**Beater-bar combat robot, 3 lb class**

**Who and why**
- A combat robotics club that teaches machining wants a radio-controlled robot with a spinning beater bar for its events. It repairs robots with hand tools and plain machines.
- Two a year: one to fight, one spare.

**Goals**
- Throw opponents of its own weight: at least 75 J in the weapon, at full speed within 2 s.
- Get under opponents that ride 2 mm off the floor.
- Drive at 3 m/s, and still drive when upside down.
- Fight a full 3-minute match on one charge.
- Change the battery between fights in 10 minutes.

**Constraints**
- Class limit: 1,361 g ready to fight.
- Must fit the club's carrying case: 220 mm long, 325 mm wide, 80 mm high.
- Must survive being thrown 1 m high onto a hard arena floor.
- Power: the club's 14.8 V lithium-polymer packs and chargers.

**Event rules**
- One manual cut-off for all power, reached from outside.
- A power light visible from outside.
- Everything stops when the radio signal is lost.
- The weapon can be locked outside the arena.

**Cost**
- No more than €1,500 a robot at two a year, any tooling included. Parts that wear in fights should be cheap to replace.

**Maker**
- A general prototype shop: welding, casting and moulding in small lots, sheet work, turning, milling, printing in several plastics, routing and tube work, with the usual suppliers of finishes, heat treatment, circuit boards and catalogue parts.

---

**What 1,361 g has to buy**

Mass decides most of this robot. Weapon, drive, frame and battery all want more of it, so I build up to the limit and make each piece argue for its grams.

The load cases are the weapon's own blow, a 1 m throw (1.361 kg × 9.81 × 1 m = 13 J into whichever corner lands first), and hits on the wheels. At two a year, anything that needs a hard tool is out. Most pieces are cut from stock, and the awkward plastic shapes are printed.

Four driven wheels would grip better, but two more gearmotors at 53 g each add 106 g before wheels and mounts. I take two wheels at the back and let the nose skid on the frame.

**The bar**

The bar is 6061 aluminium, 106.7 × 50.8 × 19.05 mm, milled with a window of 84 × 25.4 mm. The window saves about 90 g (84 × 25.4 × 19.05 mm³ at 2.7 g/cm³, less its round corners and the shaft's bore, which a full bar would need too). That metal lies near the axis, so it costs only about 9 J. I estimate the finished beater's inertia at 7.9e-5 kg m². At 14,000 rpm, or 1,466 rad/s, it stores ½ × 7.9e-5 × 1,466² = 85 J.

The teeth are flat-head 5/16-18 screws, which any club can replace. Each has the full 12.7 mm of the bar's edge to thread into. Four sit staggered, outer holes on one edge and inner holes on the other. Filling all eight holes would add 41 g.

A common 8 mm ball bearing is 22 mm across and the bar is 19 mm thick; a thin one of 16 mm would leave 1.5 mm of wall. Drawn-cup needle bearings of 12.7 mm leave 3.2 mm of wall. The cost aim settles the shaft. A catalogue shoulder bolt serves in place of a hardened shaft or inner races. The needles dent it in time, and then it is changed.

The nut tightens against the bolt's shoulder. The frame is 145 mm over its outer faces and the shim 1.1 mm, against a 146.05 mm shank, so the nut nips the frame by 0.05 mm and the bar keeps at least 0.55 mm of its 0.6 mm end play. Bronze thrust washers run on hard-anodised discs pressed into the uprights.

Outside the arena the belt and motor alone would let the bar turn, so a screw locks it. An M4 × 20 cap screw with a red tag threads through the right upright, passes the disc and enters the bar's end by 7 mm, 13 mm from the axis. At 40 A the motor puts at most 40 × 60 / (2π × 2,000) × 2 = 0.38 N m on the bar, so the screw takes 0.38 / 0.013 = 29 N. Even at its tip that bends it with only 29 × 10.5 / 3.0 = 100 MPa, where an 8.8 screw bears 640 MPa. The bar has two such holes, opposite each other, to stay in balance, and the disc is pressed in with the screw as its guide. The power switch's key turns the lock too. Each robot has its own screw, which goes in before the battery and comes out only in the arena.

**Driving it**

The motor cannot sit on the bar's axis: it is 28 mm in diameter and the window is 25.4 mm high. A single 2:1 gear pair at the 61.8 mm centres needs a wheel of 41 mm radius on an axis 36 mm above the floor. A 6 mm HTD belt on 15 and 30 teeth fits, and it can jump in a hard hit, which spares me a slip clutch.

The 2,000 rpm/V motor gives 14,800 rpm unloaded at the bar. At the bar's rated 0.20 N m, spin-up takes 7.9e-5 × 1,466 / 0.20 = 0.6 s. The rotor's inertia and the fading torque near top speed add to that.

Both pulleys are turned, and their teeth milled. Separate flanges close the sides where the tooth cutter enters or leaves. The milled motor bracket slides 6 mm in the left rail to tension the belt.

**Frame**

Two rails run from the back wall to the uprights, each in one piece, so no joint lies between weapon and box. They are milled from 9.5 mm 6061 plate, pocketed to a 2 mm skin. Around the shaft the front stays solid, and the pocket lies behind.

The front wall is aluminium, pocketed to 1.5 mm. The rear wall is milled HDPE, which lets the radio through and gives the aerial a place. Rebates 1.5 mm deep locate both walls.

The base is 0.8 mm 7075, laser-cut: 32 g, where 2 mm would weigh 81 g. The lid is 2 mm polycarbonate, routed, with vents.

**Wheels that work either way up**

The 68 mm tyres stand 7 mm above the lid. The uprights run from the floor to 72 mm, so the robot rests on tyres and uprights whichever side is down. The tooth circle has a radius of 32.5 mm and clears the floor by 3.5 mm.

Wheels inside the box would crowd the battery and boards, so they go outboard. A milled sleeve on each drive plate carries the gearbox out through the rail. The wheel's middle then overhangs the gearbox by 14.5 mm, where a gearbox flush with the rail would leave 24 mm. If the two wheels carried all the weight at a friction of 1, each would need 6.7 N × 0.034 m = 0.23 N m to slip. The gearmotor is rated at 0.25 N m.

A turned aluminium hub takes the shaft's flat. The wheel core is printed nylon, and a silicone tyre is moulded round it, locked by a groove, ribs and six rubber ties, so it needs no bond.

Outboard wheels need a guard. A polypropylene strip 45 × 2.5 mm, bent warm over a form, weighs about 59 g. The same strip in aluminium weighs about 177 g.

**Reaching under**

A fixed wedge lifts off the floor whenever the nose does. Two hinged forks in 3 mm wear steel fall by their own weight and end in 0.8 mm tips, 20 mm ahead of the teeth. They swing freely upward. A hardened pin stops them 15° below the floor.

**Power, and cutting it**

Controllers limit the weapon to 40 A and each drive to 6 A, 52 A in all. That stays under the 60 A fuse and the 60 A screw switch, which is reached by key through the lid and cuts everything. The pack's and the switch's plugs are rated at 30 A, 60 A at peak, so they take the 52 A only in bursts. The weapon's plugs have the same rating and carry up to 40 A. A lamp shows under the lid's other port. An 850 mAh pack at an estimated 12 A average lasts 0.85 / 12 × 60 = 4.2 minutes.

A central FR4 board distributes the current, with different plugs so that the pack cannot go into an outlet. The pack lies between foam pads in a printed nylon tray that walls it off from the motors. No cable crosses a moving joint.

**Putting it together**

Each rail is fitted out on the bench, then joined to the walls. The base goes on with its electronics, then the tray. The belt is threaded through the front wall, the bar's pulley is hooked into it, and the bolt is passed from the right. Wheels, guard, plugs, battery and lid follow. A battery change takes six lid screws and two cover screws.

**Against the brief**

The model still has the weak fork stop pin.

- Weapon energy, 75 J: 85 J by estimate; to be tested.
- Full speed in 2 s: to be tested.
- Opponents at 2 mm: met, 0.8 mm tips on the floor.
- 3 m/s: 3.56 m/s at the motors' no-load speed; to be tested under load.
- Driving inverted: met. The weapon controller doesn't reverse, though, so upside down the teeth strike downward and cannot throw.
- 3-minute match: 4.2 minutes by estimate; to be tested.
- Battery change: to be timed.
- The club's packs and chargers: the voltage matches, 4S at 14.8 V. The tray is drawn for a pack of 30 × 60 × 30 mm with an XT60 plug; I still have to ask the club whether theirs are like that, and change the tray or plug if not.
- 1,361 g: my sum leaves only a few grams; to be tested on the scale.
- Case: met, 198 × 291 × 72 mm.
- 1 m throw: not met yet, and to be tested. The weak spot is the fork's stop pin, which a nose-first landing on the tip can break before the fork bends. Straight on the nose, the floor pushes 20 mm off the pivot and the pin sits 8 mm from it, so the pin takes 2.5 times the push. The load that bends the fork has to be worked out, and then a stop, with its seat in the aluminium, that outlasts it. The stop must be made to withstand that landing before release, which may take some of the last few grams.
- Cut-off, light and signal loss: provided for; the failsafe is to be tested before each event.
- Weapon lock: met; each robot's tagged screw holds the bar against the motor's full torque.
- €1,500: not costed; parts, shop hours, the tyre's mould and the guard's form have to be added up before release. The catalogue bolt, screw teeth, bent guard and lack of hard tooling serve it.

design.py (build123d, millimetres) builds the pieces and their assembly, and ends with product, the parts list, where each made piece names the folder of its shop programs. Its other words: bodies: what moves as one, the first standing still; joins: how the copies of a body hold; joints: a tree, each at 0 in the pose drawn; holds_by: the pair that keeps a setting, or hand, or load; lifted: off the floor for this move; stops: copies that meet at the end of a range; couples: gears, screws, belts and cables; rolls: how it runs on the floor; cables: drawn only; order: each copy with the way it comes from, and how far; show: about six seconds of the product at work; set: formed after fitting; along: threaded on before the wire is fixed; in_place: wound, tied or threaded where it sits; yearly: how many are made in a year; spec: the ratings, loads, sizes and flows of such a product; drives: what moves each axis. Part 1 of 2:

FILE: design.py
"""Two-wheel beater-bar combat robot of the 3 lb class. x forward, y to its left, origin on the floor under the wheel axle."""
from math import acos, asin, atan2, cos, degrees, hypot, radians, sin, tan

from build123d import *


RIGHT, LEFT = -1, 1
HANDS = (RIGHT, LEFT)

# Frame
STOCK = 9.5
REAR, FRONT = -43.5, 57.5
INNER = 63
OUTER = INNER + STOCK
RAIL_Y = INNER + STOCK / 2
MID_Z, BOX_H = 36, 46
BOTTOM, TOP = MID_Z - BOX_H / 2, MID_Z + BOX_H / 2
REAR_WALL_X, FRONT_WALL_X = REAR + STOCK / 2, FRONT - STOCK / 2
REBATE, REBATE_PLAY = 1.5, 0.2  # locates the cross walls
WALL_L = 2 * (INNER + REBATE)
WALL_SCREW_Z = (-10, 10)
FLANGE, SKIN, POCKET_R = 3.5, 2, 4  # lightening pockets
POCKET_D = STOCK - SKIN
POCKET_Y = INNER + POCKET_D
RAIL_POCKET_X = (-32, 46)
RAIL_WINDOW_X, RAIL_WINDOW_H = (20.5, 44), 26
REAR_WINDOW, REAR_WINDOW_AT = (11, 23), (-25, -6.5)  # behind the wheel
PAD_X, PAD_Z = -20, 43  # corner of the land for switch or lamp
FRONT_WALL_END, FRONT_FLANGE, FRONT_POCKET_D, BELT_SLOT = 6, 3, 8, (9.5, 30)
REAR_POCKETS_Y, REAR_POCKET_H, REAR_POCKET_D = ((-52, -37), (-23, 23), (37, 52)), 38, 7.5
REAR_WALL_END = WALL_L / 2 - REAR_POCKETS_Y[-1][1]

# Uprights
WEAPON_X = 93
NOSE_X, CROWN_X, NOSE_FACET, BULGE_R = 107, 88.5, 4, 19
PIVOT_X, PIVOT_DROP = 97, 28
PIVOT_Z = MID_Z - PIVOT_DROP
SHAFT_BORE = 8
CRESCENT_R, CRESCENT_W, CRESCENT_SPAN = 13.5, 8, 180  # under the disc, behind the shaft; nose, boss and root are solid
HOLLOW_X, HOLLOW_TOP, HOLLOW_RIM = (63, 88), 8, (7.5, 5)  # the crescent runs on toward the foot; the rim under it is deeper at the root

# Lid and base
LID_T, BASE_T, LID_INSET, LID_R = 2, 0.8, 1, 3
LID_X, LID_L = (REAR + FRONT) / 2, FRONT - REAR - 2 * LID_INSET
LID_THREAD, CORNER_THREAD = 2.5, 3
RAIL_HOLES_X = (REAR_WALL_X, -11, 20.5, 37)
REAR_HOLES_Y, FRONT_HOLES_Y = (-34, 0, 34), (-45.5, -31.5, 0, 31.5, 45.5)
LID_HOLES = ([(x, hand * RAIL_Y) for hand in HANDS for x in RAIL_HOLES_X]
             + [(REAR_WALL_X, y) for y in REAR_HOLES_Y] + [(FRONT_WALL_X, y) for y in FRONT_HOLES_Y])
LID_SCREWS = [(RAIL_HOLES_X[0], -RAIL_Y), (RAIL_HOLES_X[2], -RAIL_Y), (RAIL_HOLES_X[1], RAIL_Y), (RAIL_HOLES_X[2], RAIL_Y)]
LID_CORNER_SCREWS = [(FRONT_WALL_X, hand * RAIL_Y) for hand in HANDS]
BASE_HOLES_X, REAR_BASE_HOLES_Y = (REAR_WALL_X, 0, FRONT_WALL_X), REAR_HOLES_Y[::2]
BASE_SCREWS = [(x, hand * RAIL_Y) for hand in HANDS for x in BASE_HOLES_X] + [(FRONT_WALL_X, 0)]
REAR_BASE_SCREWS = [(REAR_WALL_X, y) for y in REAR_BASE_HOLES_Y]
VENT_W, VENT_OUT = 2.2, 54.5
VENTS = ((0.5, 34), (6, 37), (11.5, 40), (30, 40), (35.5, 37), (41, 34))  # x, inner end
EYE_X, EYE_APEX, EYE_ARM, EYE_DASH = -22.5, 30, 9, 40
SMILE_X, SMILE_Y, SMILE_SAG = 36.5, 21.5, 4.5
PORT_X, PORT_Y, PORT = -28.5, 60, 6

# Guard: half of its middle line from the back, as flat, turn, radius
GUARD_T, GUARD_Z, GUARD_H, GUARD_END_X = 2.5, 14, 45, 73
GUARD_LOOP = ((35, 8, 60), (35, -72, 59), (3, -109, 38))
GUARD_HEEL_R = 8
GUARD_SCREW_X = 58
GUARD_REAR_SCREWS = ((28, 50), (-28, 22))  # y, z
REAR_WALL_GUARD_HOLES = [(-y, z - MID_Z) for y, z in GUARD_REAR_SCREWS]

# Weapon
BAR_L, BAR_H, BAR_T, BAR_CORNER = 106.7, 50.8, 19.05, 7.5
WINDOW_L, WINDOW_H, WINDOW_R = 84, 25.4, 10
BAR_LEAN = 22
TOOTH_D, TOOTH_PITCH, TOOTH_L, TOOTH_HEAD, TOOTH_SPACING = 7.94, 1.411, 19.05, 15.2, 24  # 5/16-18 UNC
TOOTH_HOLES = [k * TOOTH_SPACING for k in (-1.5, -0.5, 0.5, 1.5)]
LOCK_WASHER_T, LOCK_WASHER_BORE, TOOTH_RIM = 2, 8.2, 0.2
TOOTH_SLOPE = tan(radians(41))
TOOTH_Z = BAR_H / 2 + LOCK_WASHER_T + (TOOTH_HEAD - LOCK_WASHER_BORE) / 2 / TOOTH_SLOPE + TOOTH_RIM
SHAFT_D, SHAFT_AF, SHAFT_HEAD_H, SHAFT_TURN = 7.94, 12.7, 5.2, 15
SHOULDER_L, STUD_D, STUD_L, STUD_PITCH = 146.05, 6.35, 11.1, 1.27  # 5-3/4 inch of plain shank, then 1/4-20 UNC
SHOULDER_Y = SHOULDER_L - OUTER
SHIM_D, SHIM_T, NUT_AF, NUT_H = 14, 1.1, 11.1, 5.2  # the shim lets the nut nip the frame by 0.05 before it seats on the shoulder
BEARING_D, BEARING_W, BEARING_SINK = 12.7, 7.94, 1.5  # SCE55 drawn cup
SEAT_D, SEAT_L, BAR_BORE = BEARING_D - 0.04, BEARING_SINK + BEARING_W, 9.5  # a shouldered seat in each end
DISC_D, DISC_T, DISC_BORE = 38, 2, 8.2
DISC_SEAT_D, DISC_PRESS, DISC_SPIGOT_L, DISC_SEAT_L = 14, 0.05, 1.5, 1.7
LOCK_R, LOCK_DEPTH = 13, 8.5  # outside the arena an M4 x 20 cap screw, not drawn, locks the bar to the right upright
THRUST_T, END_PLAY = 2.5, 0.3  # at each end of the beater; the washers are sunk as deep as the cups
BAR_START = -INNER + DISC_T + END_PLAY + THRUST_T - BEARING_SINK
BAR_Y, BAR_END = BAR_START + BAR_L / 2, BAR_START + BAR_L

# Belt drive, HTD 3M
BELT_PITCH, BELT_W, BELT_BACK = 3, 6, 1.3
BIG_TEETH, BIG_D, SMALL_TEETH, SMALL_D = 30, 27.89, 15, 13.56
GROOVE_R, GROOVE_DEPTH, TIP_R, TEETH_W, RING_T = 0.9, 1.25, 0.2, 6.6, 1.2
BIG_HUB_D, BIG_HUB_L, BIG_RING_D, BIG_BORE = 25, 3.3, 32, 11
PILOT_D, PILOT_L = SEAT_D - 0.04, BEARING_SINK
PULLEY_SCREW_R, PULLEY_CLEAR = 10, 3.2  # the heads lie outside the thrust washer
DOWEL_D, DOWEL_L, DOWEL_TURN, DOWEL_PRESS = 3, 8, 55, 0.02  # two dowels carry the pulley's torque
OUTER_FLANGE_D, OUTER_FLANGE_T, OUTER_FLANGE_BORE, FLANGE_LEAD = 34, 2.8, 8.4, (2.5, 1.3)
TEETH_Y = BAR_END + BIG_HUB_L
SMALL_HUB_D, SMALL_HUB_L, SMALL_SPIGOT = 17, 6, 8
RING_PRESS, SPIGOT_PLAY, STAKE_D, STAKE_H = 0.07, 0.04, 8.8, 0.4
CENTRES = 61.8  # for a belt of 64 teeth
MOTOR_X, MOTOR_Y = WEAPON_X - CENTRES, 45
SMALL_HUB_Y = TEETH_Y + TEETH_W + SMALL_HUB_L
MOTOR_D, MOTOR_L, MOTOR_BASE, MOTOR_SHAFT, MOTOR_BOSS = 28, 38, 9, 4, 6.4
BRACKET, BRACKET_T, LEG, LEG_Z = (23, 37), 3, (7, 7), 15  # the belt passes between the legs and the pulley's hub
BRACKET_H, BRACKET_BORE = POCKET_Y - MOTOR_Y, MOTOR_BOSS + 0.1
TENSION_TRAVEL = 6

# Wheels and their drives
WHEEL_D, WHEEL_W, WHEEL_Y, TYRE_EDGE = 68, 21, 86, 1.5
AXLE_Z = WHEEL_D / 2
CORE_FLANGE_D, CORE_FLANGE_T, CORE_BOSS_D, TYRE_SKIN = 58, 1.5, 36, 1.5
CORE_DRUM_D, CORE_WALL, BEAD_D, BEAD_W = 60, 1.2, 47, 2  # the tyre's bead lies in a groove behind the drum
HOOP_BORE = 44  # a hoop inside the drum, on the six ties, carries the middle of the tread
TIE_D, TIE_R = 3, 25.5  # six holes through the drum, in which the rubber ties its bead to its face
RIB_R, RIB_SPAN, RIB_START = (23, 26.5), 22, 10
WHEEL_SCREW_R, WHEEL_SCREW_START, WHEEL_SCREW_SEAT, WHEEL_POCKET = 9.5, 60, 12, (6.2, 7)
HUB_BOSS_D, HUB_BOSS_L, HUB_FLANGE_D, HUB_FLANGE_T, HUB_PILOT_D, HUB_PILOT_L = 14, 5.5, 25, 3.5, 9, 6
HUB_SINK, HUB_RECESS_D = 8, 26  # the hub lies inside the wheel
HUB_Y, HUB_SCREW_Z = WHEEL_Y + HUB_SINK - HUB_FLANGE_T - HUB_BOSS_L, 3
AXLE_D, AXLE_L, FLAT = 6, 18, 0.5
PLATE, PLATE_T, PLATE_R = (36, 40), 3.5, 1.5
PLATE_BORE, PLATE_SCREWS, SCALLOP_R, SCALLOP_AT = 8, (25, 27), 14, 28
SLEEVE_D, SLEEVE_L, PLATE_RECESS = 26, 12, 9.5  # the plate's sleeve carries the gearbox out to the wheel
GEARBOX_D, GEARBOX_L, GEARBOX_SCREW_R, GEARBOX_SEAT = 22, 26, 8.5, 22.1
DRIVE_MOTOR_D, DRIVE_BASE_L, DRIVE_CAN_L = 23, 5, 12.5
GEARBOX_Y = OUTER + PLATE_RECESS
DRIVE_LEAD_Y = GEARBOX_Y - GEARBOX_L - DRIVE_BASE_L / 2

# Forks
FORK_T, FORK_L, FORK_KNEE, FORK_SOLE, FORK_TOP, FORK_TIP, FORK_BORE = 3, 48.5, 33.5, 6.5, 3, 0.8, 9.2
FORK_DROOP = degrees(asin(PIVOT_Z / hypot(FORK_L, FORK_SOLE)) - atan2(FORK_SOLE, FORK_L))  # both tips lie on the floor by their weight
FORK_DROP, FORK_RISE = 15, {RIGHT: 80.1, LEFT: 79.2}  # from lying on the floor: down to the stop pin, up to the shaft's head or shim
FORK_PLAY, PIVOT_HOLE = 0.2, 6.1
FORK_Y = OUTER + (FORK_T + FORK_PLAY) / 2
BUSH_D, BUSH_L, BUSH_EDGE = 9, FORK_T + FORK_PLAY, 0.2
BUSH_AF, BUSH_HEAD = 11, 2
STOP_D, STOP_L, STOP_PROUD, STOP_R, STOP_TURN = 2.5, 8, 1.4, 8, -22  # a hardened pin in the upright, under the fork
STOP_GROOVE_W, STOP_GROOVE_D = 2.8, 1.5

# Electrics
BATTERY, BATTERY_AT, BATTERY_R = (30, 60, 30), (30.2, -28.8), 2.5
TRAY_PLAY, TRAY_WALL, TRAY_ENDS, TRAY_LEAD = 1, 1.5, (3, 2.5), 0.6  # its ends close the rail's window and shield the weapon motor
TRAY_ROOM = [size + 2 * TRAY_PLAY for size in BATTERY[:2]]
TRAY_FLOOR, TRAY_DECK, EAR_D, EAR_H, INSERT_HOLE = 5.5, 1.2, 8, 6, 4
TRAY_FEET = ((-12.5, -27.5), (-12.5, 27.5), (12.5, 0))  # from the battery's middle
TRAY_EARS = ((-20.5, -23), (-20.5, 5))
TRAY_SCREWS, COVER_SCREWS = ([(BATTERY_AT[0] + x, BATTERY_AT[1] + y) for x, y in places] for places in (TRAY_FEET, TRAY_EARS))
COVER_T, COVER_PLAY, TONGUE = 2.5, 0.2, (4, 48)  # the tongue lies under the front wall's upper flange
COVER_Z = TOP - FRONT_FLANGE - COVER_PLAY - COVER_T
TRAY_H = COVER_Z - BOTTOM
FOAM, LEAD_NOTCH_W = (30, 58, 3), 12  # a pad under the pack and one over it, each squeezed by a fifth
SIDE_FOAM = (24, 20, 3)  # on the two walls toward the motors: they take up the play, and give as the pack swells
TRAY_WINDOW = (46, 24)  # in the side that lies against the front wall
PACK_AT = (BATTERY_AT[0] + TRAY_PLAY, BATTERY_AT[1] - TRAY_PLAY)
BATTERY_Z = (BOTTOM + TRAY_FLOOR + COVER_Z - BATTERY[2]) / 2
BATTERY_MID, BATTERY_TOP = BATTERY_Z + BATTERY[2] / 2, BATTERY_Z + BATTERY[2]
BOARD, BOARD_AT, BOARD_T, SPACER_L = (45, 46), (-10.5, 0), 1.6, 10
BOARD_Z = BOTTOM + SPACER_L
BOARD_TOP = BOARD_Z + BOARD_T
BOARD_SCREWS, BOARD_HOLE = ((-29.3, 9), (-3.9, -10.5), (8.3, 10)), 3.2
# Plugs: length, width, height of the shrouded half, height of both when mated, depth of the shroud, pitch of the poles
XT60, XT30, T_PLUG = (15.5, 8.1, 16, 24, 7.5, 7.2), (10.2, 5.2, 9, 16, 5.5, 5), (13, 7.5, 13, 20, 7, 6)
MR60, MR30, XH, PH = (20.5, 8, 15, 24, 7.5, 6), (11.9, 5.2, 9, 16, 5.5, 3.5), (7.4, 5.75, 7, 9.8, 5, 2.5), (5.9, 4.5, 6, 8, 4.5, 2)
SOCKET_WALLS, PLUG_GRIP = 1.2, 0.04
# On the board, as x, y, turn. Only the two drives' sockets are alike, and no outlet takes the pack's plug.
BATTERY_PLUG_AT, SWITCH_PLUG_AT, WEAPON_PLUG_AT = (4.5, -6, 90), (-25.8, 0.5, 0), (-16, -9.5, 0)
DRIVE_PLUG_AT = {hand: (0, hand * 19, 0) for hand in HANDS}
REGULATOR_PLUG_AT, LAMP_PLUG_AT = (-28.6, -15, 0), (-27.4, 18, 0)
XT60_HOLE, XT30_HOLE, T_PLUG_HOLE = 4.5, 1.8, 4
SWITCH, SWITCH_X, SWITCH_Z, SWITCH_SCREWS, SWITCH_SCREW_Z = (12.7, 8, 12.7), -27.4, 44, 8.4, 3
SWITCH_Y, SWITCH_LEAD_Z, SWITCH_LIFT, SWITCH_PITCH = INNER - SWITCH[1] / 2, 9, 1.4, 0.7
SWITCH_TURN = 360 * SWITCH_LIFT / SWITCH_PITCH
HOLDER_H, LAMP_SEAT = 11, 6
WEAPON_ESC, WEAPON_ESC_AT = (30, 16, 7), (-18, 9, -90)
DRIVE_ESC = (24, 13, 5)
DRIVE_ESC_AT = {hand: (-1.5, hand * (DRIVE_LEAD_Y + 2), 0) for hand in HANDS}
ESC_BOARD_H, ESC_LAND = 2.5, 0.5  # each controller's motor socket is soldered upright on the bare end of its board
RECEIVER, RECEIVER_AT, SERVO_PITCH, SERVO_H = (14, 30, 6), (-26.5, -43), 2.54, 13
SERVO_Y = [RECEIVER_AT[1] + RECEIVER[1] / 2 - 2 - k * SERVO_PITCH for k in range(4)]
REGULATOR, REGULATOR_AT = (10, 16, 4), (-28.5, -50)

# Screws, by thread
TAP_DRILL = {2: 1.6, 2.5: 2.05, 3: 2.5, 4: 3.3, 5: 4.2, 6: 5, TOOTH_D: 6.6}
CLEAR = {2: 2.2, 2.5: 2.9, 3: 3.4, 4: 4.5, 5: 5.5, 6: 6.4}
SUNK_HEAD = {3: 6.72, 4: 8.96, 6: 13.44}
EDGE_HOLE, REAR_EDGE_HOLE = (6, 8), (8, 10)  # in the frame's edges: tapped, drilled
SWITCH_HOLE, LEG_HOLE, PULLEY_HOLE = (4.6, 6), (8.5, 11), (8.5, 10.5)
REAM_STOCK, PIN_RUN_OUT = 0.2, 1  # a dowel's hole is drilled smaller and deeper than it is reamed
LEAD_IN = 0.3

UP = (Align.CENTER, Align.CENTER, Align.MIN)
DOWN = (Align.CENTER, Align.CENTER, Align.MAX)


def polar(r, angle):
    return r * cos(radians(angle)), r * sin(radians(angle))


def grid(w, h):
    return [(i * w / 2, j * h / 2) for i, j in ((-1, -1), (1, -1), (1, 1), (-1, 1))]


MOTOR_HOLES = [polar(r, 45 + 90 * k) for k, r in enumerate((8, 9.5, 8, 9.5))]  # 16 and 19 motor pattern
GEARBOX_HOLES = [polar(GEARBOX_SCREW_R, 45 + 90 * k) for k in range(4)]
WHEEL_HOLES = [polar(WHEEL_SCREW_R, WHEEL_SCREW_START + 120 * k) for k in range(3)]
PULLEY_HOLES = [(0, -PULLEY_SCREW_R), (0, PULLEY_SCREW_R)]
DOWEL_HOLES = [polar(way * PULLEY_SCREW_R, DOWEL_TURN) for way in HANDS]
STOP_AT = (PIVOT_X + polar(STOP_R, STOP_TURN)[0], polar(STOP_R, STOP_TURN)[1] - PIVOT_DROP)
SWITCH_HOLES_X = [SWITCH_X - SWITCH_SCREWS / 2, SWITCH_X + SWITCH_SCREWS / 2]


# Features, cut down into the face at the current locations

def bore(d, depth):
    Cylinder(d / 2, depth, align=DOWN, mode=Mode.SUBTRACT)


def sink(d, depth=None):
    depth = depth or d / 2
    Cone(d / 2 - depth, d / 2, depth, align=DOWN, mode=Mode.SUBTRACT)


def tapped(d, thread, drilled):
    bore(d, thread)
    bore(TAP_DRILL[d], drilled)


def dowel_hole(d, depth):
    bore(d - DOWEL_PRESS, depth)
    bore(d - REAM_STOCK, depth + PIN_RUN_OUT)


def key_socket(af, depth):
    with BuildSketch(mode=Mode.PRIVATE) as hexagon:
        RegularPolygon(af / 2, 6, major_radius=False)
    add(Solid.extrude(hexagon.face(), (0, 0, -depth)), mode=Mode.SUBTRACT)


def facing(origin, normal):
    return Plane(origin, z_dir=normal).location


def section(points):
    """Half section of a turned piece, as radius and height."""
    with BuildSketch(Plane.XZ) as half:
        Polygon(*points, align=None)
    return half.sketch


def pocket(x0, x1, height, r=POCKET_R):
    with BuildSketch() as shape:
        with Locations(((x0 + x1) / 2, 0)):
            RectangleRounded(x1 - x0, height, r)
    return shape.sketch


# Frame. Rails and walls lie flat, inner face on z = 0, y from their middle line.

def rail_outline():
    with BuildSketch() as outline:
        half = [(REAR, BOX_H / 2), (FRONT, BOX_H / 2), (CROWN_X, MID_Z), (NOSE_X, MID_Z)]
        Polygon(*[(x, -y) for x, y in half], *half[::-1], align=None)
        chamfer(outline.vertices().group_by(Axis.X)[-1], NOSE_FACET)
        with Locations((WEAPON_X, 0)):
            Circle(BULGE_R)
        fillet([v for v in outline.vertices() if abs(v.X - NOSE_X) < 0.01 and abs(v.Y) < BULGE_R], POCKET_R)
    return outline.sketch


def rail_pocket():
    with BuildSketch() as shape:
        (x0, x1), h, pad = RAIL_POCKET_X, BOX_H / 2 - FLANGE, PAD_Z - MID_Z
        Polygon((x0, -h), (x1, -h), (x1, h), (PAD_X, h), (PAD_X, pad), (x0, pad), align=None)
        fillet(shape.vertices(), POCKET_R)
    return shape.sketch


def rear_window():
    with BuildSketch() as shape:
        with Locations(REAR_WINDOW_AT):
            RectangleRounded(*REAR_WINDOW, POCKET_R)
    return shape.sketch


def upright_pocket():
    slope = (MID_Z - BOX_H / 2) / (CROWN_X - FRONT)
    with BuildSketch() as shape:
        lower = [(x, rim - BOX_H / 2 - (x - FRONT) * slope) for x, rim in zip(HOLLOW_X, HOLLOW_RIM)]
        Polygon(*lower, *[(x, HOLLOW_TOP) for x in HOLLOW_X[::-1]], align=None)
        fillet(shape.vertices(), POCKET_R)
        with Locations((WEAPON_X, 0)):
            Circle(CRESCENT_R, mode=Mode.SUBTRACT)
        middle = Edge.make_circle(CRESCENT_R, start_angle=180 - CRESCENT_SPAN / 2, end_angle=180 + CRESCENT_SPAN / 2)
        SlotArc(Pos(WEAPON_X, 0) * middle, CRESCENT_W)
    return shape.sketch


def tension_slots():  # the motor bracket slides in these
    with BuildSketch() as slots:
        with Locations((MOTOR_X, -LEG_Z), (MOTOR_X, LEG_Z)):
            SlotCenterToCenter(TENSION_TRAVEL, CLEAR[4])
    return slots.sketch


def edge_holes(way, places, d, depths=EDGE_HOLE):
    with Locations(*[facing((x, way * BOX_H / 2, STOCK / 2), (0, way, 0)) for x in places]):
        tapped(d, *depths)


def rail(hand):
    with BuildPart() as part:
        extrude(rail_outline(), STOCK)
        extrude(rail_pocket(), POCKET_D, mode=Mode.SUBTRACT)
        extrude(rear_window(), STOCK, mode=Mode.SUBTRACT)
        extrude(upright_pocket(), POCKET_D, dir=(0, 0, 1), mode=Mode.SUBTRACT)
        with Locations((REAR_WALL_X, 0), (FRONT_WALL_X, 0)):
            Box(STOCK + REBATE_PLAY, 2 * MID_Z, REBATE, align=UP, mode=Mode.SUBTRACT)
        if hand == RIGHT:
            extrude(pocket(*RAIL_WINDOW_X, RAIL_WINDOW_H), STOCK, mode=Mode.SUBTRACT)
            with Locations((WEAPON_X + LOCK_R, 0, STOCK)):  # M4 thread for the weapon lock
                bore(4, STOCK)
        else:
            extrude(tension_slots(), STOCK, mode=Mode.SUBTRACT)
        with Locations((0, 0, STOCK)):
            with Locations((WEAPON_X, 0)):
                bore(SHAFT_BORE, STOCK)
                sink(SHAFT_BORE + 2 * LEAD_IN)
            with Locations((0, AXLE_Z - MID_Z)):
                bore(GEARBOX_SEAT, STOCK)
                with Locations(*grid(*PLATE_SCREWS)):
                    bore(CLEAR[3], STOCK)
            with Locations(*[(x, y) for x in (REAR_WALL_X, FRONT_WALL_X) for y in WALL_SCREW_Z]):
                bore(CLEAR[4], STOCK)
                sink(SUNK_HEAD[4])
            with Locations((GUARD_SCREW_X, 0)):
                bore(5, STOCK)
            with Locations(STOP_AT):
                dowel_hole(STOP_D, STOP_L - STOP_PROUD)
        with Locations(facing((WEAPON_X, 0, 0), (0, 0, -1))):
            bore(DISC_SEAT_D, DISC_SEAT_L)
            sink(DISC_SEAT_D + 2 * LEAD_IN, DISC_SEAT_L)
        for y, hole in ((-PIVOT_DROP, PIVOT_HOLE), (PIVOT_DROP, 6)):
            with Locations(facing((PIVOT_X, y, 0), (0, 0, -1))):
                bore(hole, STOCK)
                sink(SUNK_HEAD[6])
        with Locations(*[facing((x, SWITCH_Z + SWITCH_SCREW_Z - MID_Z, 0), (0, 0, -1)) for x in SWITCH_HOLES_X]):
            tapped(2, *SWITCH_HOLE)
        edge_holes(1, RAIL_HOLES_X, LID_THREAD)
        edge_holes(1, [FRONT_WALL_X], CORNER_THREAD)
        edge_holes(-1, BASE_HOLES_X, 3)
        if hand == LEFT:
            mirror(about=Plane.XY, mode=Mode.REPLACE)
    return part.part


def make_right_rail():
    return rail(RIGHT)


def make_left_rail():
    return rail(LEFT)


def wall_outline():
    with BuildSketch() as outline:
        Rectangle(WALL_L, BOX_H)
    return outline.sketch


def end_holes(depth):
    with Locations(*[facing((way * WALL_L / 2, z, STOCK / 2), (way, 0, 0)) for way in HANDS for z in WALL_SCREW_Z]):
        bore(4, depth)


def front_pocket():
    reach = WALL_L / 2 - FRONT_WALL_END
    return pocket(-reach, reach, BOX_H - 2 * FRONT_FLANGE)


def belt_slot():
    edge = WALL_L / 2 - FRONT_WALL_END
    return pocket(edge - BELT_SLOT[0], edge, BELT_SLOT[1], BELT_SLOT[0] / 2 - 0.5)


def make_front_wall():
    with BuildPart() as part:
        extrude(wall_outline(), STOCK)
        chamfer(part.faces().sort_by(Axis.Z)[-1].edges(), LEAD_IN)
        extrude(front_pocket(), FRONT_POCKET_D, mode=Mode.SUBTRACT)
        extrude(belt_slot(), STOCK, mode=Mode.SUBTRACT)
        edge_holes(1, FRONT_HOLES_Y, LID_THREAD)
        edge_holes(-1, [0], 3)
        end_holes(FRONT_WALL_END + 1)
    return part.part


def make_rear_wall():
    with BuildPart() as part:
        extrude(wall_outline(), STOCK)
        chamfer(part.faces().sort_by(Axis.Z)[-1].edges(), LEAD_IN)
        for y0, y1 in REAR_POCKETS_Y:
            extrude(pocket(y0, y1, REAR_POCKET_H), REAR_POCKET_D, mode=Mode.SUBTRACT)
        edge_holes(1, REAR_HOLES_Y, LID_THREAD)
        edge_holes(-1, REAR_BASE_HOLES_Y, 3, REAR_EDGE_HOLE)
        end_holes(REAR_WALL_END + 1)
        with Locations(*[(x, y, STOCK) for x, y in REAR_WALL_GUARD_HOLES]):
            bore(4, STOCK)
    return part.part


def cover_outline():
    with BuildSketch() as outline:
        with Locations((LID_X, 0)):
            RectangleRounded(LID_L, 2 * OUTER, LID_R)
    return outline.sketch


def lid_vents():
    lines = []
    for hand in HANDS:
        lines += [[(x, hand * y), (x, hand * VENT_OUT)] for x, y in (*VENTS, (EYE_X, EYE_DASH))]
        lines += [[(EYE_X - EYE_ARM, hand * (EYE_APEX + EYE_ARM)), (EYE_X, hand * EYE_APEX), (EYE_X + EYE_ARM, hand * (EYE_APEX + EYE_ARM))]]
    with BuildSketch() as vents:
        for line in lines:
            for a, b in zip(line, line[1:]):
                SlotCenterPoint(((a[0] + b[0]) / 2, (a[1] + b[1]) / 2), b, VENT_W)
        SlotArc(Edge.make_three_point_arc((SMILE_X, -SMILE_Y), (SMILE_X + SMILE_SAG, 0), (SMILE_X, SMILE_Y)), VENT_W)
    return vents.sketch


def lid_ports():
    """Over the switch, for its key, and over the lamp."""
    with BuildSketch() as ports:
        with Locations((PORT_X, -PORT_Y), (PORT_X, PORT_Y)):
            RectangleRounded(PORT, PORT, VENT_W / 2)
    return ports.sketch


def make_lid():
    with BuildPart() as part:
        extrude(cover_outline(), LID_T)
        extrude(lid_vents(), LID_T, dir=(0, 0, 1), mode=Mode.SUBTRACT)
        extrude(lid_ports(), LID_T, mode=Mode.SUBTRACT)
        with Locations(*LID_HOLES):
            Hole(CLEAR[LID_THREAD] / 2)
        with Locations(*LID_CORNER_SCREWS):
            Hole(CLEAR[CORNER_THREAD] / 2)
    return part.part


BASE_HOLES = [*BASE_SCREWS, *REAR_BASE_SCREWS, *BOARD_SCREWS, *TRAY_SCREWS]


def make_base():
    with BuildPart() as part:
        extrude(cover_outline(), BASE_T)
        with Locations(*BASE_HOLES):
            Hole(CLEAR[3] / 2)
    return part.part


def guard_walk(rows):
    """Points along the guard's middle line, start and end of each bend, and the heading after the last."""
    at, heading, points = Vector(REAR - GUARD_T / 2, 0), 90, []
    for flat, turn, radius in rows:
        start = at + Vector(polar(flat, heading))
        at = start + Vector(polar(2 * radius * sin(radians(abs(turn) / 2)), heading + turn / 2))
        heading += turn
        points.append((start, at))
    return points, heading


def guard_rows():
    """The loop, then the flat and the heel that bring the strip onto the rail, and the flat that lies there."""
    heading = guard_walk(GUARD_LOOP)[1]
    short = guard_walk([*GUARD_LOOP, (0, -heading, GUARD_HEEL_R)])[0][-1][1].Y - OUTER - GUARD_T / 2
    rows = [*GUARD_LOOP, (short / -sin(radians(heading)), -heading, GUARD_HEEL_R)]
    return rows, GUARD_END_X - guard_walk(rows)[0][-1][1].X


def make_guard():
    rows, _ = guard_rows()
    with BuildPart() as part:
        with BuildSketch():
            with BuildLine() as middle:
                at = Vector(REAR - GUARD_T / 2, 0)
                for (start, end), (_, turn, radius) in zip(guard_walk(rows)[0], rows):
                    Line(at, start)
                    RadiusArc(start, end, -radius if turn > 0 else radius)
                    at = end
                Line(at, (GUARD_END_X, at.Y))
                mirror(about=Plane.XZ)
            add(Face(middle.wire().offset_2d(GUARD_T / 2)))
            with Locations((GUARD_END_X, 0)):
                Rectangle(2 * GUARD_T, 4 * OUTER, align=(Align.MIN, Align.CENTER), mode=Mode.SUBTRACT)
        extrude(amount=GUARD_H, dir=(0, 0, 1))
        with Locations(*[facing((GUARD_SCREW_X, hand * (OUTER + GUARD_T), MID_Z - GUARD_Z), (0, hand, 0)) for hand in HANDS]):
            bore(CLEAR[5], GUARD_T)
        with Locations(*[facing((REAR - GUARD_T, y, z - GUARD_Z), (-1, 0, 0)) for y, z in GUARD_REAR_SCREWS]):
            bore(CLEAR[4], GUARD_T)
    return part.part


# Weapon. The bar lies flat, its axis along x, the pulley at +x.

def bar_outline():
    with BuildSketch() as outline:
        Rectangle(BAR_L, BAR_H)
        chamfer(outline.vertices(), BAR_CORNER)
    return outline.sketch


def bar_window():
    return pocket(-WINDOW_L / 2, WINDOW_L / 2, WINDOW_H, WINDOW_R)


def make_bar():
    with BuildPart() as part:
        extrude(bar_outline(), BAR_T / 2, both=True)
        extrude(bar_window(), BAR_T, both=True, mode=Mode.SUBTRACT)
        with Locations(*[facing((way * BAR_L / 2, 0, 0), (way, 0, 0)) for way in HANDS]):
            bore(BAR_BORE, BAR_L / 2)
            bore(SEAT_D, SEAT_L)
            sink(SEAT_D + 2 * LEAD_IN)
        with Locations(*[facing((x, way * BAR_H / 2, 0), (0, way, 0)) for way in HANDS for x in TOOTH_HOLES]):
            bore(TOOTH_D, BAR_H / 2)
        with Locations(*[facing((BAR_L / 2, y, 0), (1, 0, 0)) for _, y in PULLEY_HOLES]):
            tapped(3, *PULLEY_HOLE)
        with Locations(*[facing((-BAR_L / 2, way * LOCK_R, 0), (-1, 0, 0)) for way in HANDS]):
            bore(CLEAR[4], LOCK_DEPTH)
        with Locations(*[facing((BAR_L / 2, -y, x), (1, 0, 0)) for x, y in DOWEL_HOLES]):
            dowel_hole(DOWEL_D, DOWEL_L / 2)
    return part.part


def disc_profile():
    p = (DISC_SEAT_D + DISC_PRESS) / 2
    return [(p - LEAD_IN, -DISC_SPIGOT_L), (p, LEAD_IN - DISC_SPIGOT_L), (p, 0), (DISC_D / 2, 0), (DISC_D / 2, DISC_T)]


def make_disc():
    """Pressed into the upright by its spigot; a thrust washer runs on its hard face."""
    b = DISC_BORE / 2
    with BuildPart() as part:
        revolve(section([(b, -DISC_SPIGOT_L), *disc_profile(), (b + LEAD_IN, DISC_T), (b, DISC_T - LEAD_IN)]))
        with Locations((LOCK_R, 0, DISC_T)):  # the weapon lock passes the right disc; both are drilled alike
            bore(CLEAR[4], DISC_T)
    return part.part


def grooves(d, teeth):
    """What is milled away round a pulley's teeth."""
    with BuildSketch() as toothed:
        Circle(d / 2)
        with PolarLocations(d / 2 - GROOVE_DEPTH, teeth):
            SlotOverall(4 * GROOVE_R, 2 * GROOVE_R, align=(Align.MIN, Align.CENTER), mode=Mode.SUBTRACT)
        fillet([v for v in toothed.vertices() if hypot(v.X, v.Y) > d / 2 - 0.001], TIP_R)
    with BuildSketch() as shape:
        Circle(d / 2 + GROOVE_R)
        add(toothed.sketch, mode=Mode.SUBTRACT)
    return shape.sketch


def bar_pulley_profile():
    p, hub, rim = PILOT_D / 2, BIG_HUB_D / 2, BIG_D / 2
    return [(p - LEAD_IN, -PILOT_L), (p, LEAD_IN - PILOT_L), (p, 0), (hub - LEAD_IN, 0), (hub, LEAD_IN), (hub, BIG_HUB_L), (rim, BIG_HUB_L), (rim, BIG_HUB_L + TEETH_W)]


def make_bar_pulley():
    b, top = BIG_BORE / 2, BIG_HUB_L + TEETH_W
    with BuildPart() as part:
        revolve(section([(b, -PILOT_L), *bar_pulley_profile(), (b + LEAD_IN, top), (b, top - LEAD_IN)]))
        extrude(grooves(BIG_D, BIG_TEETH), top, mode=Mode.SUBTRACT)
        with Locations(*PULLEY_HOLES):
            Hole(PULLEY_CLEAR / 2)
        with Locations(*DOWEL_HOLES):
            Hole((DOWEL_D + DOWEL_PRESS) / 2)
    return part.part


def ring(outside, inside, thick):
    with BuildPart() as part:
        Cylinder(outside / 2, thick, align=UP)
        Hole(inside / 2)
    return part.part


def make_bar_pulley_ring():
    return ring(BIG_RING_D, BIG_HUB_D - RING_PRESS, RING_T)


def outer_flange_profile():
    p, rim = BIG_BORE / 2 - 0.03, OUTER_FLANGE_D / 2
    return [(p - LEAD_IN, -PILOT_L), (p, LEAD_IN - PILOT_L), (p, 0), (rim - FLANGE_LEAD[0], 0), (rim, FLANGE_LEAD[1]), (rim, OUTER_FLANGE_T)]


def make_outer_flange():
    b = OUTER_FLANGE_BORE / 2
    with BuildPart() as part:
        revolve(section([(b, -PILOT_L), *outer_flange_profile(), (b, OUTER_FLANGE_T)]))
        with Locations(*[(x, y, OUTER_FLANGE_T) for x, y in PULLEY_HOLES]):
            bore(PULLEY_CLEAR, OUTER_FLANGE_T)
            sink(SUNK_HEAD[3])
        with Locations((0, 0, OUTER_FLANGE_T)):  # the thrust washer's seat
            bore(SEAT_D, BEARING_SINK)
    return part.part


SMALL_SET_SCREWS = (0, -90)


def motor_pulley_profile(staked):
    """The spigot is turned straight, and its end is upset over the ring."""
    hub, rim, p, shoulder = SMALL_HUB_D / 2, SMALL_D / 2, (SMALL_SPIGOT - SPIGOT_PLAY) / 2, SMALL_HUB_L + TEETH_W
    top = shoulder + RING_T
    end = [(STAKE_D / 2, top + STAKE_H), (STAKE_D / 2, top), (p, top)] if staked else [(p - LEAD_IN, top + STAKE_H + 0.15), (p, top + STAKE_H - 0.15)]
    return [*end, (p, shoulder), (rim, shoulder), (rim, SMALL_HUB_L), (hub - LEAD_IN, SMALL_HUB_L), (hub, SMALL_HUB_L - LEAD_IN), (hub, 0)]


def make_motor_pulley(staked=True):
    b, hub, profile = MOTOR_SHAFT / 2, SMALL_HUB_D / 2, motor_pulley_profile(staked)
    with BuildPart() as part:
        revolve(section([(b, 0), *profile[::-1], (b + LEAD_IN, profile[0][1]), (b, profile[0][1] - LEAD_IN)]))
        extrude(Plane.XY.offset(SMALL_HUB_L) * grooves(SMALL_D, SMALL_TEETH), TEETH_W, mode=Mode.SUBTRACT)
        with Locations(*[facing((*polar(hub, a), SMALL_HUB_L / 2), polar(1, a)) for a in SMALL_SET_SCREWS]):
            bore(3, hub)
    return part.part


def make_motor_pulley_ring():
    return ring(SMALL_HUB_D, SMALL_SPIGOT, RING_T)


def make_belt():
    # Round the motor pulley at the origin and the bar pulley on +x. It is toothed all round; only the free runs are drawn so
    lean = degrees(asin((BIG_D - SMALL_D) / 2 / CENTRES))
    with BuildPart() as part:
        with BuildSketch():
            for grow, mode in ((BELT_BACK, Mode.ADD), (0, Mode.SUBTRACT)):
                small, big = SMALL_D / 2 + grow, BIG_D / 2 + grow
                (x0, y0), (x1, y1) = polar(small, 90 + lean), polar(big, 90 + lean)
                with BuildLine():
                    Line((x0, y0), (CENTRES + x1, y1))
                    ThreePointArc((CENTRES + x1, y1), (CENTRES + big, 0), (CENTRES + x1, -y1))
                    Line((CENTRES + x1, -y1), (x0, -y0))
                    ThreePointArc((x0, -y0), (-small, 0), (x0, y0))
                make_face(mode=mode)
            run = [Vector(polar(SMALL_D / 2 - 0.3, 90 + lean)) + Vector(polar(k * BELT_PITCH, lean)) for k in range(2, 19)]
            with Locations(*[(p.X, way * p.Y) for p in run for way in HANDS]):
                Circle(GROOVE_R - 0.05)
        extrude(amount=BELT_W, dir=(0, 0, 1))
    return part.part


def bracket_outline():
    with BuildSketch() as outline:
        RectangleRounded(*BRACKET, 7)
    return outline.sketch


def bracket_legs():
    with BuildSketch() as legs:
        with Locations((0, -LEG_Z), (0, LEG_Z)):
            RectangleRounded(*LEG, 1.5)
    return legs.sketch


def make_motor_bracket():
    with BuildPart() as part:
        extrude(bracket_outline(), BRACKET_T)
        extrude(bracket_legs(), BRACKET_H)
        Hole(BRACKET_BORE / 2)
        with Locations(*[(x, y, BRACKET_T) for x, y in MOTOR_HOLES]):
            bore(CLEAR[3], BRACKET_T)
            sink(SUNK_HEAD[3])
        with Locations((0, -LEG_Z, BRACKET_H), (0, LEG_Z, BRACKET_H)):
            tapped(4, *LEG_HOLE)
    return part.part


def make_weapon_stator():
    with BuildPart() as part:
        Cylinder(MOTOR_D / 2, MOTOR_BASE, align=DOWN)
        chamfer(part.edges().group_by(Axis.Z)[-1], 1)
        Cylinder(MOTOR_BOSS / 2, 1, align=UP)
        Cylinder(6, 31, align=DOWN)
        with BuildSketch(Plane.XY.offset(-11)):
            Circle(11)
            with PolarLocations(10, 12):
                Rectangle(6, 1.5, mode=Mode.SUBTRACT)
        extrude(amount=-20)
        Hole((MOTOR_SHAFT + 0.04) / 2)
        with Locations(*MOTOR_HOLES):
            bore(3, 6)
    return part.part


MOTOR_SHAFT_L = SMALL_HUB_Y - MOTOR_Y


def make_weapon_rotor():
    r, s, lip = MOTOR_D / 2, MOTOR_SHAFT / 2, -MOTOR_BASE - 0.5
    with BuildPart() as part:
        revolve(section([(0, -MOTOR_L), (r - 4, -MOTOR_L), (r, 4 - MOTOR_L), (r, lip), (11.3, lip), (11.3, -33), (4, -33), (4, -31.1), (s, -31.1),
                         (s, MOTOR_SHAFT_L - LEAD_IN), (s - LEAD_IN, MOTOR_SHAFT_L), (0, MOTOR_SHAFT_L)]))
        with Locations((0, 0, -33)):
            with PolarLocations(7.2, 6):
                bore(4.5, 5)
        with Locations((s - FLAT, 0, BRACKET_T)):
            Box(1, MOTOR_SHAFT, MOTOR_SHAFT_L, align=(Align.MIN, Align.CENTER, Align.MIN), mode=Mode.SUBTRACT)
    return part.part


# Wheels. z runs outward along the axle.

def plate_outline():
    with BuildSketch() as outline:
        RectangleRounded(*PLATE, PLATE_R)
        with PolarLocations(SCALLOP_AT, 4):
            Circle(SCALLOP_R, mode=Mode.SUBTRACT)
    return outline.sketch


def make_drive_plate():
    with BuildPart() as part:
        extrude(plate_outline(), PLATE_T)
        Cylinder(SLEEVE_D / 2, SLEEVE_L, align=UP)
        Cylinder(GEARBOX_SEAT / 2, PLATE_RECESS, align=UP, mode=Mode.SUBTRACT)
        Hole(PLATE_BORE / 2)
        with Locations(*grid(*PLATE_SCREWS)):
            Hole(3 / 2)
        with Locations(*[(x, y, SLEEVE_L) for x, y in GEARBOX_HOLES]):
            bore(CLEAR[3], SLEEVE_L - PLATE_RECESS)
            sink(SUNK_HEAD[3])
    return part.part


def make_gearmotor():
    g, m, base = GEARBOX_D / 2, DRIVE_MOTOR_D / 2, -GEARBOX_L - DRIVE_BASE_L
    end = base - DRIVE_CAN_L
    with BuildPart() as part:
        revolve(section([(0, 0), (g - LEAD_IN, 0), (g, -LEAD_IN), (g, -GEARBOX_L), (m, -GEARBOX_L), (m, base), (m - 3, base), (m - 3, base - 0.5),
                         (m, base - 0.5), (m, end + 2), (m - 2, end), (0, end)]))
        bore(AXLE_D + 0.04, 10)
        with Locations(*GEARBOX_HOLES):
            bore(3, 6.5)
        with Locations((0, 0, end + 3)):
            with PolarLocations(6, 5):
                bore(4.5, 3)
    return part.part


def make_gearmotor_shaft():
    r = AXLE_D / 2
    with BuildPart() as part:
        revolve(section([(0, -9.95), (r, -9.95), (r, AXLE_L - LEAD_IN), (r - LEAD_IN, AXLE_L), (0, AXLE_L)]))
        with Locations((FLAT - r, 0, 2.5)):
            Box(1, AXLE_D, AXLE_L, align=(Align.MAX, Align.CENTER, Align.MIN), mode=Mode.SUBTRACT)
    return part.part


def axle_hub_profile():
    boss, rim, p, face = HUB_BOSS_D / 2, HUB_FLANGE_D / 2, HUB_PILOT_D / 2, HUB_BOSS_L + HUB_FLANGE_T
    end = face + HUB_PILOT_L
    return [(boss - LEAD_IN, 0), (boss, LEAD_IN), (boss, HUB_BOSS_L), (rim, HUB_BOSS_L), (rim, face), (p, face), (p, end - LEAD_IN), (p - LEAD_IN, end)]


def make_axle_hub():
    b, boss, face = AXLE_D / 2, HUB_BOSS_D / 2, HUB_BOSS_L + HUB_FLANGE_T
    with BuildPart() as part:
        revolve(section([(b + LEAD_IN, 0), *axle_hub_profile(), (b, face + HUB_PILOT_L), (b, LEAD_IN)]))
        with Locations(*[(x, y, face) for x, y in WHEEL_HOLES]):
            bore(3, HUB_FLANGE_T)
        with Locations(facing((-boss, 0, HUB_SCREW_Z), (-1, 0, 0))):
            bore(4, boss)
    return part.part


def drum_profile(inset, bore_r):
    """The bead's groove and the drum, or the room inside them."""
    bead, drum, step, end = BEAD_D / 2 - inset, CORE_DRUM_D / 2 - inset, CORE_FLANGE_T + BEAD_W + inset, WHEEL_W - TYRE_SKIN - inset
    return [(bore_r, inset), (bead, inset), (bead, step), (drum - 0.5, step), (drum, step + 0.5), (drum, end - 0.5), (drum - 0.5, end), (bore_r, end)]


def tie_holes(d):
    with BuildSketch(Plane.XY.offset(CORE_FLANGE_T)) as holes:
        with PolarLocations(TIE_R, 6, RIB_START + 30):
            Circle(d / 2)
    return holes.sketch


def core_skin():
    """The outside of the wheel core, which the tyre is moulded on: ribs, groove and holes lock the tyre in every direction."""
    with BuildPart() as part:
        Cylinder(CORE_FLANGE_D / 2, CORE_FLANGE_T, align=UP)
        revolve(section(drum_profile(0, 0)))
        Cylinder(CORE_BOSS_D / 2, WHEEL_W, align=UP)
        extrude(tie_holes(TIE_D), WHEEL_W, mode=Mode.SUBTRACT)
        with BuildSketch(Plane.XY.offset(WHEEL_W - TYRE_SKIN)):
            for k in range(6):
                middle = Edge.make_circle(sum(RIB_R) / 2, start_angle=-RIB_SPAN / 2, end_angle=RIB_SPAN / 2)
                SlotArc(middle.rotate(Axis.Z, RIB_START + 60 * k), RIB_R[1] - RIB_R[0])
        extrude(amount=TYRE_SKIN, dir=(0, 0, 1))
    return part.part


def core_hollow():
    drum_middle = (CORE_FLANGE_T + BEAD_W + WHEEL_W - TYRE_SKIN) / 2
    with BuildPart() as part:
        revolve(section(drum_profile(CORE_WALL, HUB_PILOT_D / 2 + CORE_WALL + 0.5)))
        with BuildSketch(Plane.XY.offset(drum_middle)):
            Circle(CORE_DRUM_D / 2)
            Circle(HOOP_BORE / 2, mode=Mode.SUBTRACT)
        extrude(amount=CORE_WALL / 2, both=True, mode=Mode.SUBTRACT)
        Cylinder(HUB_RECESS_D / 2 + CORE_WALL, WHEEL_SCREW_SEAT, align=UP, mode=Mode.SUBTRACT)
        extrude(tie_holes(TIE_D + 2 * CORE_WALL), WHEEL_W, mode=Mode.SUBTRACT)
        with BuildSketch():
            with PolarLocations(WHEEL_SCREW_R, 3, WHEEL_SCREW_START):
                RectangleRounded(WHEEL_POCKET[0] + 2 * CORE_WALL, WHEEL_POCKET[1] + 2 * CORE_WALL, 2.5)
        extrude(amount=WHEEL_W, mode=Mode.SUBTRACT)
    return part.part


def make_wheel_core():
    with BuildPart() as part:
        add(core_skin())
        add(core_hollow(), mode=Mode.SUBTRACT)
        with PolarLocations(CORE_BOSS_D / 2, 3):  # powder drains
            Cylinder(2.5, 2 * CORE_WALL, align=UP, mode=Mode.SUBTRACT)
        with BuildSketch(Plane.XY.offset(WHEEL_SCREW_SEAT)):
            with PolarLocations(WHEEL_SCREW_R, 3, WHEEL_SCREW_START):
                RectangleRounded(*WHEEL_POCKET, 1)
        extrude(amount=WHEEL_W, mode=Mode.SUBTRACT)
        with Locations(*WHEEL_HOLES):
            Hole(CLEAR[3] / 2)
        Hole(2)
        Cylinder(HUB_RECESS_D / 2, HUB_SINK, align=UP, mode=Mode.SUBTRACT)
        with Locations(facing((0, 0, HUB_SINK), (0, 0, -1))):
            bore(HUB_PILOT_D + 0.3, HUB_PILOT_L + 0.5)
            sink(HUB_PILOT_D + 1.3)
    return part.part


def tyre_skin():
    with BuildPart() as part:
        Cylinder(WHEEL_D / 2, WHEEL_W, align=UP)
        fillet(part.edges().filter_by(GeomType.CIRCLE), TYRE_EDGE)
    return part.part


def make_tyre():
    with BuildPart() as part:
        add(tyre_skin())
        add(core_skin(), mode=Mode.SUBTRACT)
    return part.part

# Forks

def fork_outline():
    with BuildSketch() as outline:
        Circle(FORK_SOLE)
        Polygon((0, -FORK_SOLE), (FORK_L, -FORK_SOLE), (FORK_L, FORK_TIP - FORK_SOLE), (FORK_KNEE, FORK_TOP), (0, FORK_TOP), align=None)
        fillet([v for v in outline.vertices() if abs(v.Y - FORK_TOP) < 0.01 and v.X < FORK_SOLE], FORK_SOLE)
        Circle(FORK_BORE / 2, mode=Mode.SUBTRACT)
    return outline.sketch


def stop_groove():
    """In the fork's inner face, open at the sole: its upper end falls on the stop pin"""
    end = STOP_TURN + FORK_DROOP + FORK_DROP - degrees((STOP_GROOVE_W - STOP_D) / 2 / STOP_R)
    with BuildSketch() as groove:
        SlotArc(Edge.make_circle(STOP_R, start_angle=-90, end_angle=end), STOP_GROOVE_W)
    return groove.sketch


def fork(hand):
    with BuildPart() as part:
        extrude(fork_outline(), FORK_T / 2, both=True)
        extrude(Plane.XY.offset(-FORK_T / 2) * stop_groove(), STOP_GROOVE_D, dir=(0, 0, 1), mode=Mode.SUBTRACT)
        if hand == LEFT:
            mirror(about=Plane.XY, mode=Mode.REPLACE)
    return part.part


def make_right_fork():
    return fork(RIGHT)


def make_left_fork():
    return fork(LEFT)


def bush_head():
    with BuildSketch() as outline:
        RegularPolygon(BUSH_AF / 2, 6, major_radius=False)
        fillet(outline.vertices(), 2.5)
    return outline.sketch


def make_fork_bush():
    """A sleeve nut: it tightens against the upright, and the fork swings freely on its sleeve."""
    with BuildPart() as part:
        Cylinder(BUSH_D / 2, BUSH_L, align=UP)
        chamfer(part.edges().group_by(Axis.Z)[0], BUSH_EDGE)
        extrude(Plane.XY.offset(BUSH_L) * bush_head(), BUSH_HEAD)
        Hole(6 / 2)
    return part.part


# Electrics

def tray_outline():
    with BuildSketch() as outline:
        with Locations((0, (TRAY_ENDS[1] - TRAY_ENDS[0]) / 2)):
            RectangleRounded(TRAY_ROOM[0] + 2 * TRAY_WALL, TRAY_ROOM[1] + sum(TRAY_ENDS), 2 + TRAY_WALL)
    return outline.sketch


def tray_ears():
    with BuildSketch() as ears:
        with Locations(*TRAY_EARS):
            Circle(EAR_D / 2)
            Rectangle(EAR_D / 2, EAR_D, align=(Align.MIN, Align.CENTER))
    return ears.sketch


def lead_notch():
    """The way of the pack's leads, through the upper pad and the cover."""
    with BuildSketch() as notch:
        with Locations((-BATTERY[0] / 2, BATTERY_PLUG_AT[1] - BATTERY_AT[1])):
            RectangleRounded(BATTERY[0], LEAD_NOTCH_W, 2)
    return notch.sketch


def make_battery_tray():
    """It walls the pack in on every side, up to its cover"""
    with BuildPart() as part:
        extrude(tray_outline(), TRAY_H)
        extrude(Plane.XY.offset(TRAY_H) * tray_ears(), -EAR_H)
        with BuildSketch(Plane.XY.offset(TRAY_FLOOR)):
            RectangleRounded(*TRAY_ROOM, 2)
        extrude(amount=TRAY_H, mode=Mode.SUBTRACT)
        chamfer(part.faces().sort_by(Axis.Z)[-1].inner_wires()[0].edges(), TRAY_LEAD)
        with BuildSketch():
            RectangleRounded(*TRAY_ROOM, 2)
            with GridLocations(0, TRAY_ROOM[1] / 4, 1, 3):
                Rectangle(TRAY_ROOM[0], TRAY_DECK, mode=Mode.SUBTRACT)
            with Locations(*TRAY_FEET):
                Circle(EAR_D / 2, mode=Mode.SUBTRACT)
        extrude(amount=TRAY_FLOOR - TRAY_DECK, mode=Mode.SUBTRACT)
        with BuildSketch(Plane.YZ):
            with Locations((0, BATTERY_MID - BOTTOM)):
                RectangleRounded(*TRAY_WINDOW, POCKET_R)
        extrude(amount=TRAY_ROOM[0], mode=Mode.SUBTRACT)
        with Locations(*[(x, y, TRAY_FLOOR) for x, y in TRAY_FEET]):  # M3 heat-set inserts
            bore(INSERT_HOLE, TRAY_FLOOR)
        with Locations(*[(x, y, TRAY_H) for x, y in TRAY_EARS]):
            bore(INSERT_HOLE, EAR_H)
    return part.part


def make_battery_cover():
    with BuildPart() as part:
        with BuildSketch():
            add(tray_outline())
            add(tray_ears())
            with Locations((TRAY_ROOM[0] / 2 + TRAY_WALL, 0)):
                RectangleRounded(2 * TONGUE[0], TONGUE[1], 2)
            add(lead_notch(), mode=Mode.SUBTRACT)
            with Locations(*TRAY_EARS):
                Circle(CLEAR[3] / 2, mode=Mode.SUBTRACT)
        extrude(amount=COVER_T)
        chamfer(part.edges().group_by(Axis.Z)[-1].sort_by(Axis.X)[-1], TRAY_LEAD)
    return part.part


def foam_outline():
    with BuildSketch() as outline:
        RectangleRounded(*FOAM[:2], 2)
        add(lead_notch(), mode=Mode.SUBTRACT)
        with Locations((-FOAM[0] / 2, FOAM[1] / 2)):
            Rectangle(FOAM[0], LEAD_NOTCH_W, mode=Mode.SUBTRACT)
    return outline.sketch


def make_battery_pad():
    with BuildPart() as part:
        extrude(foam_outline(), FOAM[2])
    return part.part


def side_pad_outline():
    with BuildSketch() as outline:
        RectangleRounded(*SIDE_FOAM[:2], 2)
    return outline.sketch


def make_side_pad():
    with BuildPart() as part:
        extrude(side_pad_outline(), SIDE_FOAM[2])
    return part.part


def make_battery():
    with BuildPart() as part:
        Box(*BATTERY, align=UP)
        fillet(part.edges(), BATTERY_R)
    return part.part


def make_power_board():
    with BuildPart() as part:
        with BuildSketch():
            with Locations(BOARD_AT):
                Rectangle(*BOARD)
            with Locations(*BOARD_SCREWS):
                Circle(BOARD_HOLE / 2, mode=Mode.SUBTRACT)
            for kind, hole, places in ((XT60, XT60_HOLE, (BATTERY_PLUG_AT, WEAPON_PLUG_AT)), (XT30, XT30_HOLE, DRIVE_PLUG_AT.values()), (T_PLUG, T_PLUG_HOLE, [SWITCH_PLUG_AT])):
                with Locations(*[Location((x, y), turn) for x, y, turn in places]):
                    with GridLocations(kind[-1], 0, 2, 1):
                        Circle(hole / 2, mode=Mode.SUBTRACT)
        extrude(amount=BOARD_T)
    return part.part


def make_spacer():
    with BuildPart() as part:
        with BuildSketch():
            RegularPolygon(2.5, 6, major_radius=False, rotation=30)
            Circle(1.5, mode=Mode.SUBTRACT)
        extrude(amount=SPACER_L)
    return part.part


def keyed(length, width):
    """Outline of a polarised plug: two corners are cut off."""
    with BuildSketch() as outline:
        Rectangle(length, width)
        chamfer(outline.vertices().group_by(Axis.X)[0], width / 4)
    return outline.sketch


def shroud(kind, on_board=True):
    """The hollow half of a pair of plugs. Both halves are drawn mated, on the board at z = 0"""
    length, width, height, mated, depth, _ = kind
    mouth, way = (height, -1) if on_board else (mated - height, 1)
    with BuildPart() as part:
        extrude(Plane.XY.offset(mouth) * keyed(length, width), way * height)
        extrude(Plane.XY.offset(mouth) * keyed(length - SOCKET_WALLS, width - SOCKET_WALLS), way * depth, mode=Mode.SUBTRACT)
    return part.part


def nose(kind, on_board=False):
    """The half that goes into the shroud"""
    length, width, height, mated, depth, _ = kind
    mouth, way = (mated - height, 1) if on_board else (height, -1)
    with BuildPart() as part:
        extrude(Plane.XY.offset(mouth) * keyed(length, width), way * (height - mated))
        extrude(Plane.XY.offset(mouth) * keyed(length - SOCKET_WALLS + PLUG_GRIP, width - SOCKET_WALLS + PLUG_GRIP), way * depth)
        chamfer(part.faces().sort_by(Axis.Z)[-1 if on_board else 0].edges(), LEAD_IN)
    return part.part


def make_servo_plug():
    with BuildPart() as part:
        Box(3 * SERVO_PITCH, SERVO_PITCH - 0.1, SERVO_H, align=UP)
        chamfer(part.edges().filter_by(Axis.Z).group_by(Axis.Y)[0], 0.5)
        with GridLocations(SERVO_PITCH, 0, 3, 1):
            Cylinder(0.4, 5, align=UP, mode=Mode.SUBTRACT)
    return part.part


def module(size, chips, chip):
    """A sleeved board, with its chips standing out under the sleeve."""
    with BuildPart() as part:
        Box(*size[:2], size[2] - 1, align=UP)
        fillet(part.edges().filter_by(Axis.X if size[0] > size[1] else Axis.Y), 1)
        with Locations((0, 0, size[2] - 1)):
            with GridLocations(chip[0] + 1, chip[1] + 1, *chips):
                Box(*chip, 1, align=UP)
    return part.part


def controller(size, chips, chip, kind):
    """A module whose board runs on, bare, under its motor socket."""
    with BuildPart() as part:
        add(module(size, chips, chip))
        with Locations((1 - size[0] / 2, 0)):
            Box(1 + ESC_LAND + kind[1], size[1], ESC_BOARD_H, align=(Align.MAX, Align.CENTER, Align.MIN))
    return part.part


def motor_socket_at(at, size, kind):
    x, y, turn = at
    dx, dy = polar(size[0] / 2 + ESC_LAND + kind[1] / 2, turn)
    return x - dx, y - dy, turn + 90


WEAPON_PHASES_AT = motor_socket_at(WEAPON_ESC_AT, WEAPON_ESC, MR60)
DRIVE_PHASES_AT = {hand: motor_socket_at(at, DRIVE_ESC, MR30) for hand, at in DRIVE_ESC_AT.items()}


def make_weapon_controller():
    return controller(WEAPON_ESC, (4, 2), (5.5, 5), MR60)


def make_drive_controller():
    return controller(DRIVE_ESC, (4, 2), (3.5, 3.5), MR30)


def make_regulator():
    return module(REGULATOR, (1, 2), (6, 5.5))


def make_receiver():
    with BuildPart() as part:
        Box(*RECEIVER, align=UP)
        fillet(part.edges().filter_by(Axis.Z), 1)
        with Locations(*[(0, y - RECEIVER_AT[1], RECEIVER[2]) for y in SERVO_Y]):
            with GridLocations(SERVO_PITCH, 0, 3, 1):
                Cylinder(0.4 + PLUG_GRIP / 2, 4.5, align=UP)
    return part.part


def switch_screw_holes():
    with Locations(*[facing((x - SWITCH_X, SWITCH[1] / 2, SWITCH_SCREW_Z), (0, 1, 0)) for x in SWITCH_HOLES_X]):
        bore(CLEAR[2], SWITCH[1])


SWITCH_SEAT = 7


def make_switch():
    with BuildPart() as part:
        Box(*SWITCH, align=UP)
        fillet(part.edges().filter_by(Axis.Y), 1)
        switch_screw_holes()
        Hole(4 / 2)
        with Locations((0, 0, SWITCH[2])):
            bore(7.1, SWITCH[2] - SWITCH_SEAT)
    return part.part


def make_switch_screw():
    return cap_screw(4, 6)


def make_lamp_holder():
    with BuildPart() as part:
        Box(*SWITCH[:2], HOLDER_H, align=UP)
        fillet(part.edges().filter_by(Axis.Y), 1)
        switch_screw_holes()
        Hole(3.3 / 2)
        Cylinder(2.1, LAMP_SEAT + 1, align=UP, mode=Mode.SUBTRACT)
    return part.part


def make_lamp():
    with BuildPart() as part:
        Cylinder(1.5, 5.16, align=UP)
        fillet(part.edges().group_by(Axis.Z)[-1], 1.4)
        Cylinder(1.9, 1, align=UP)
        Box(3, 0.5, 4, align=DOWN)
    return part.part


# Standard parts

KEY = {2: 1.5, 3: 2, 4: 2.5, 6: 4}


def shank(d, length):
    return [(0, -length), (0.39 * d, -length), (d / 2, 0.11 * d - length)]


def sunk_screw(d, length, cup=0):
    head = SUNK_HEAD[d] / 2
    with BuildPart() as part:
        revolve(section([*shank(d, length), (d / 2, d / 2 - head), (head, 0), (0, 0)]))
        key_socket(KEY[d], 0.44 * d)
        if cup:
            with Locations(facing((0, 0, -length), (0, 0, -1))):
                sink(cup)
    return part.part
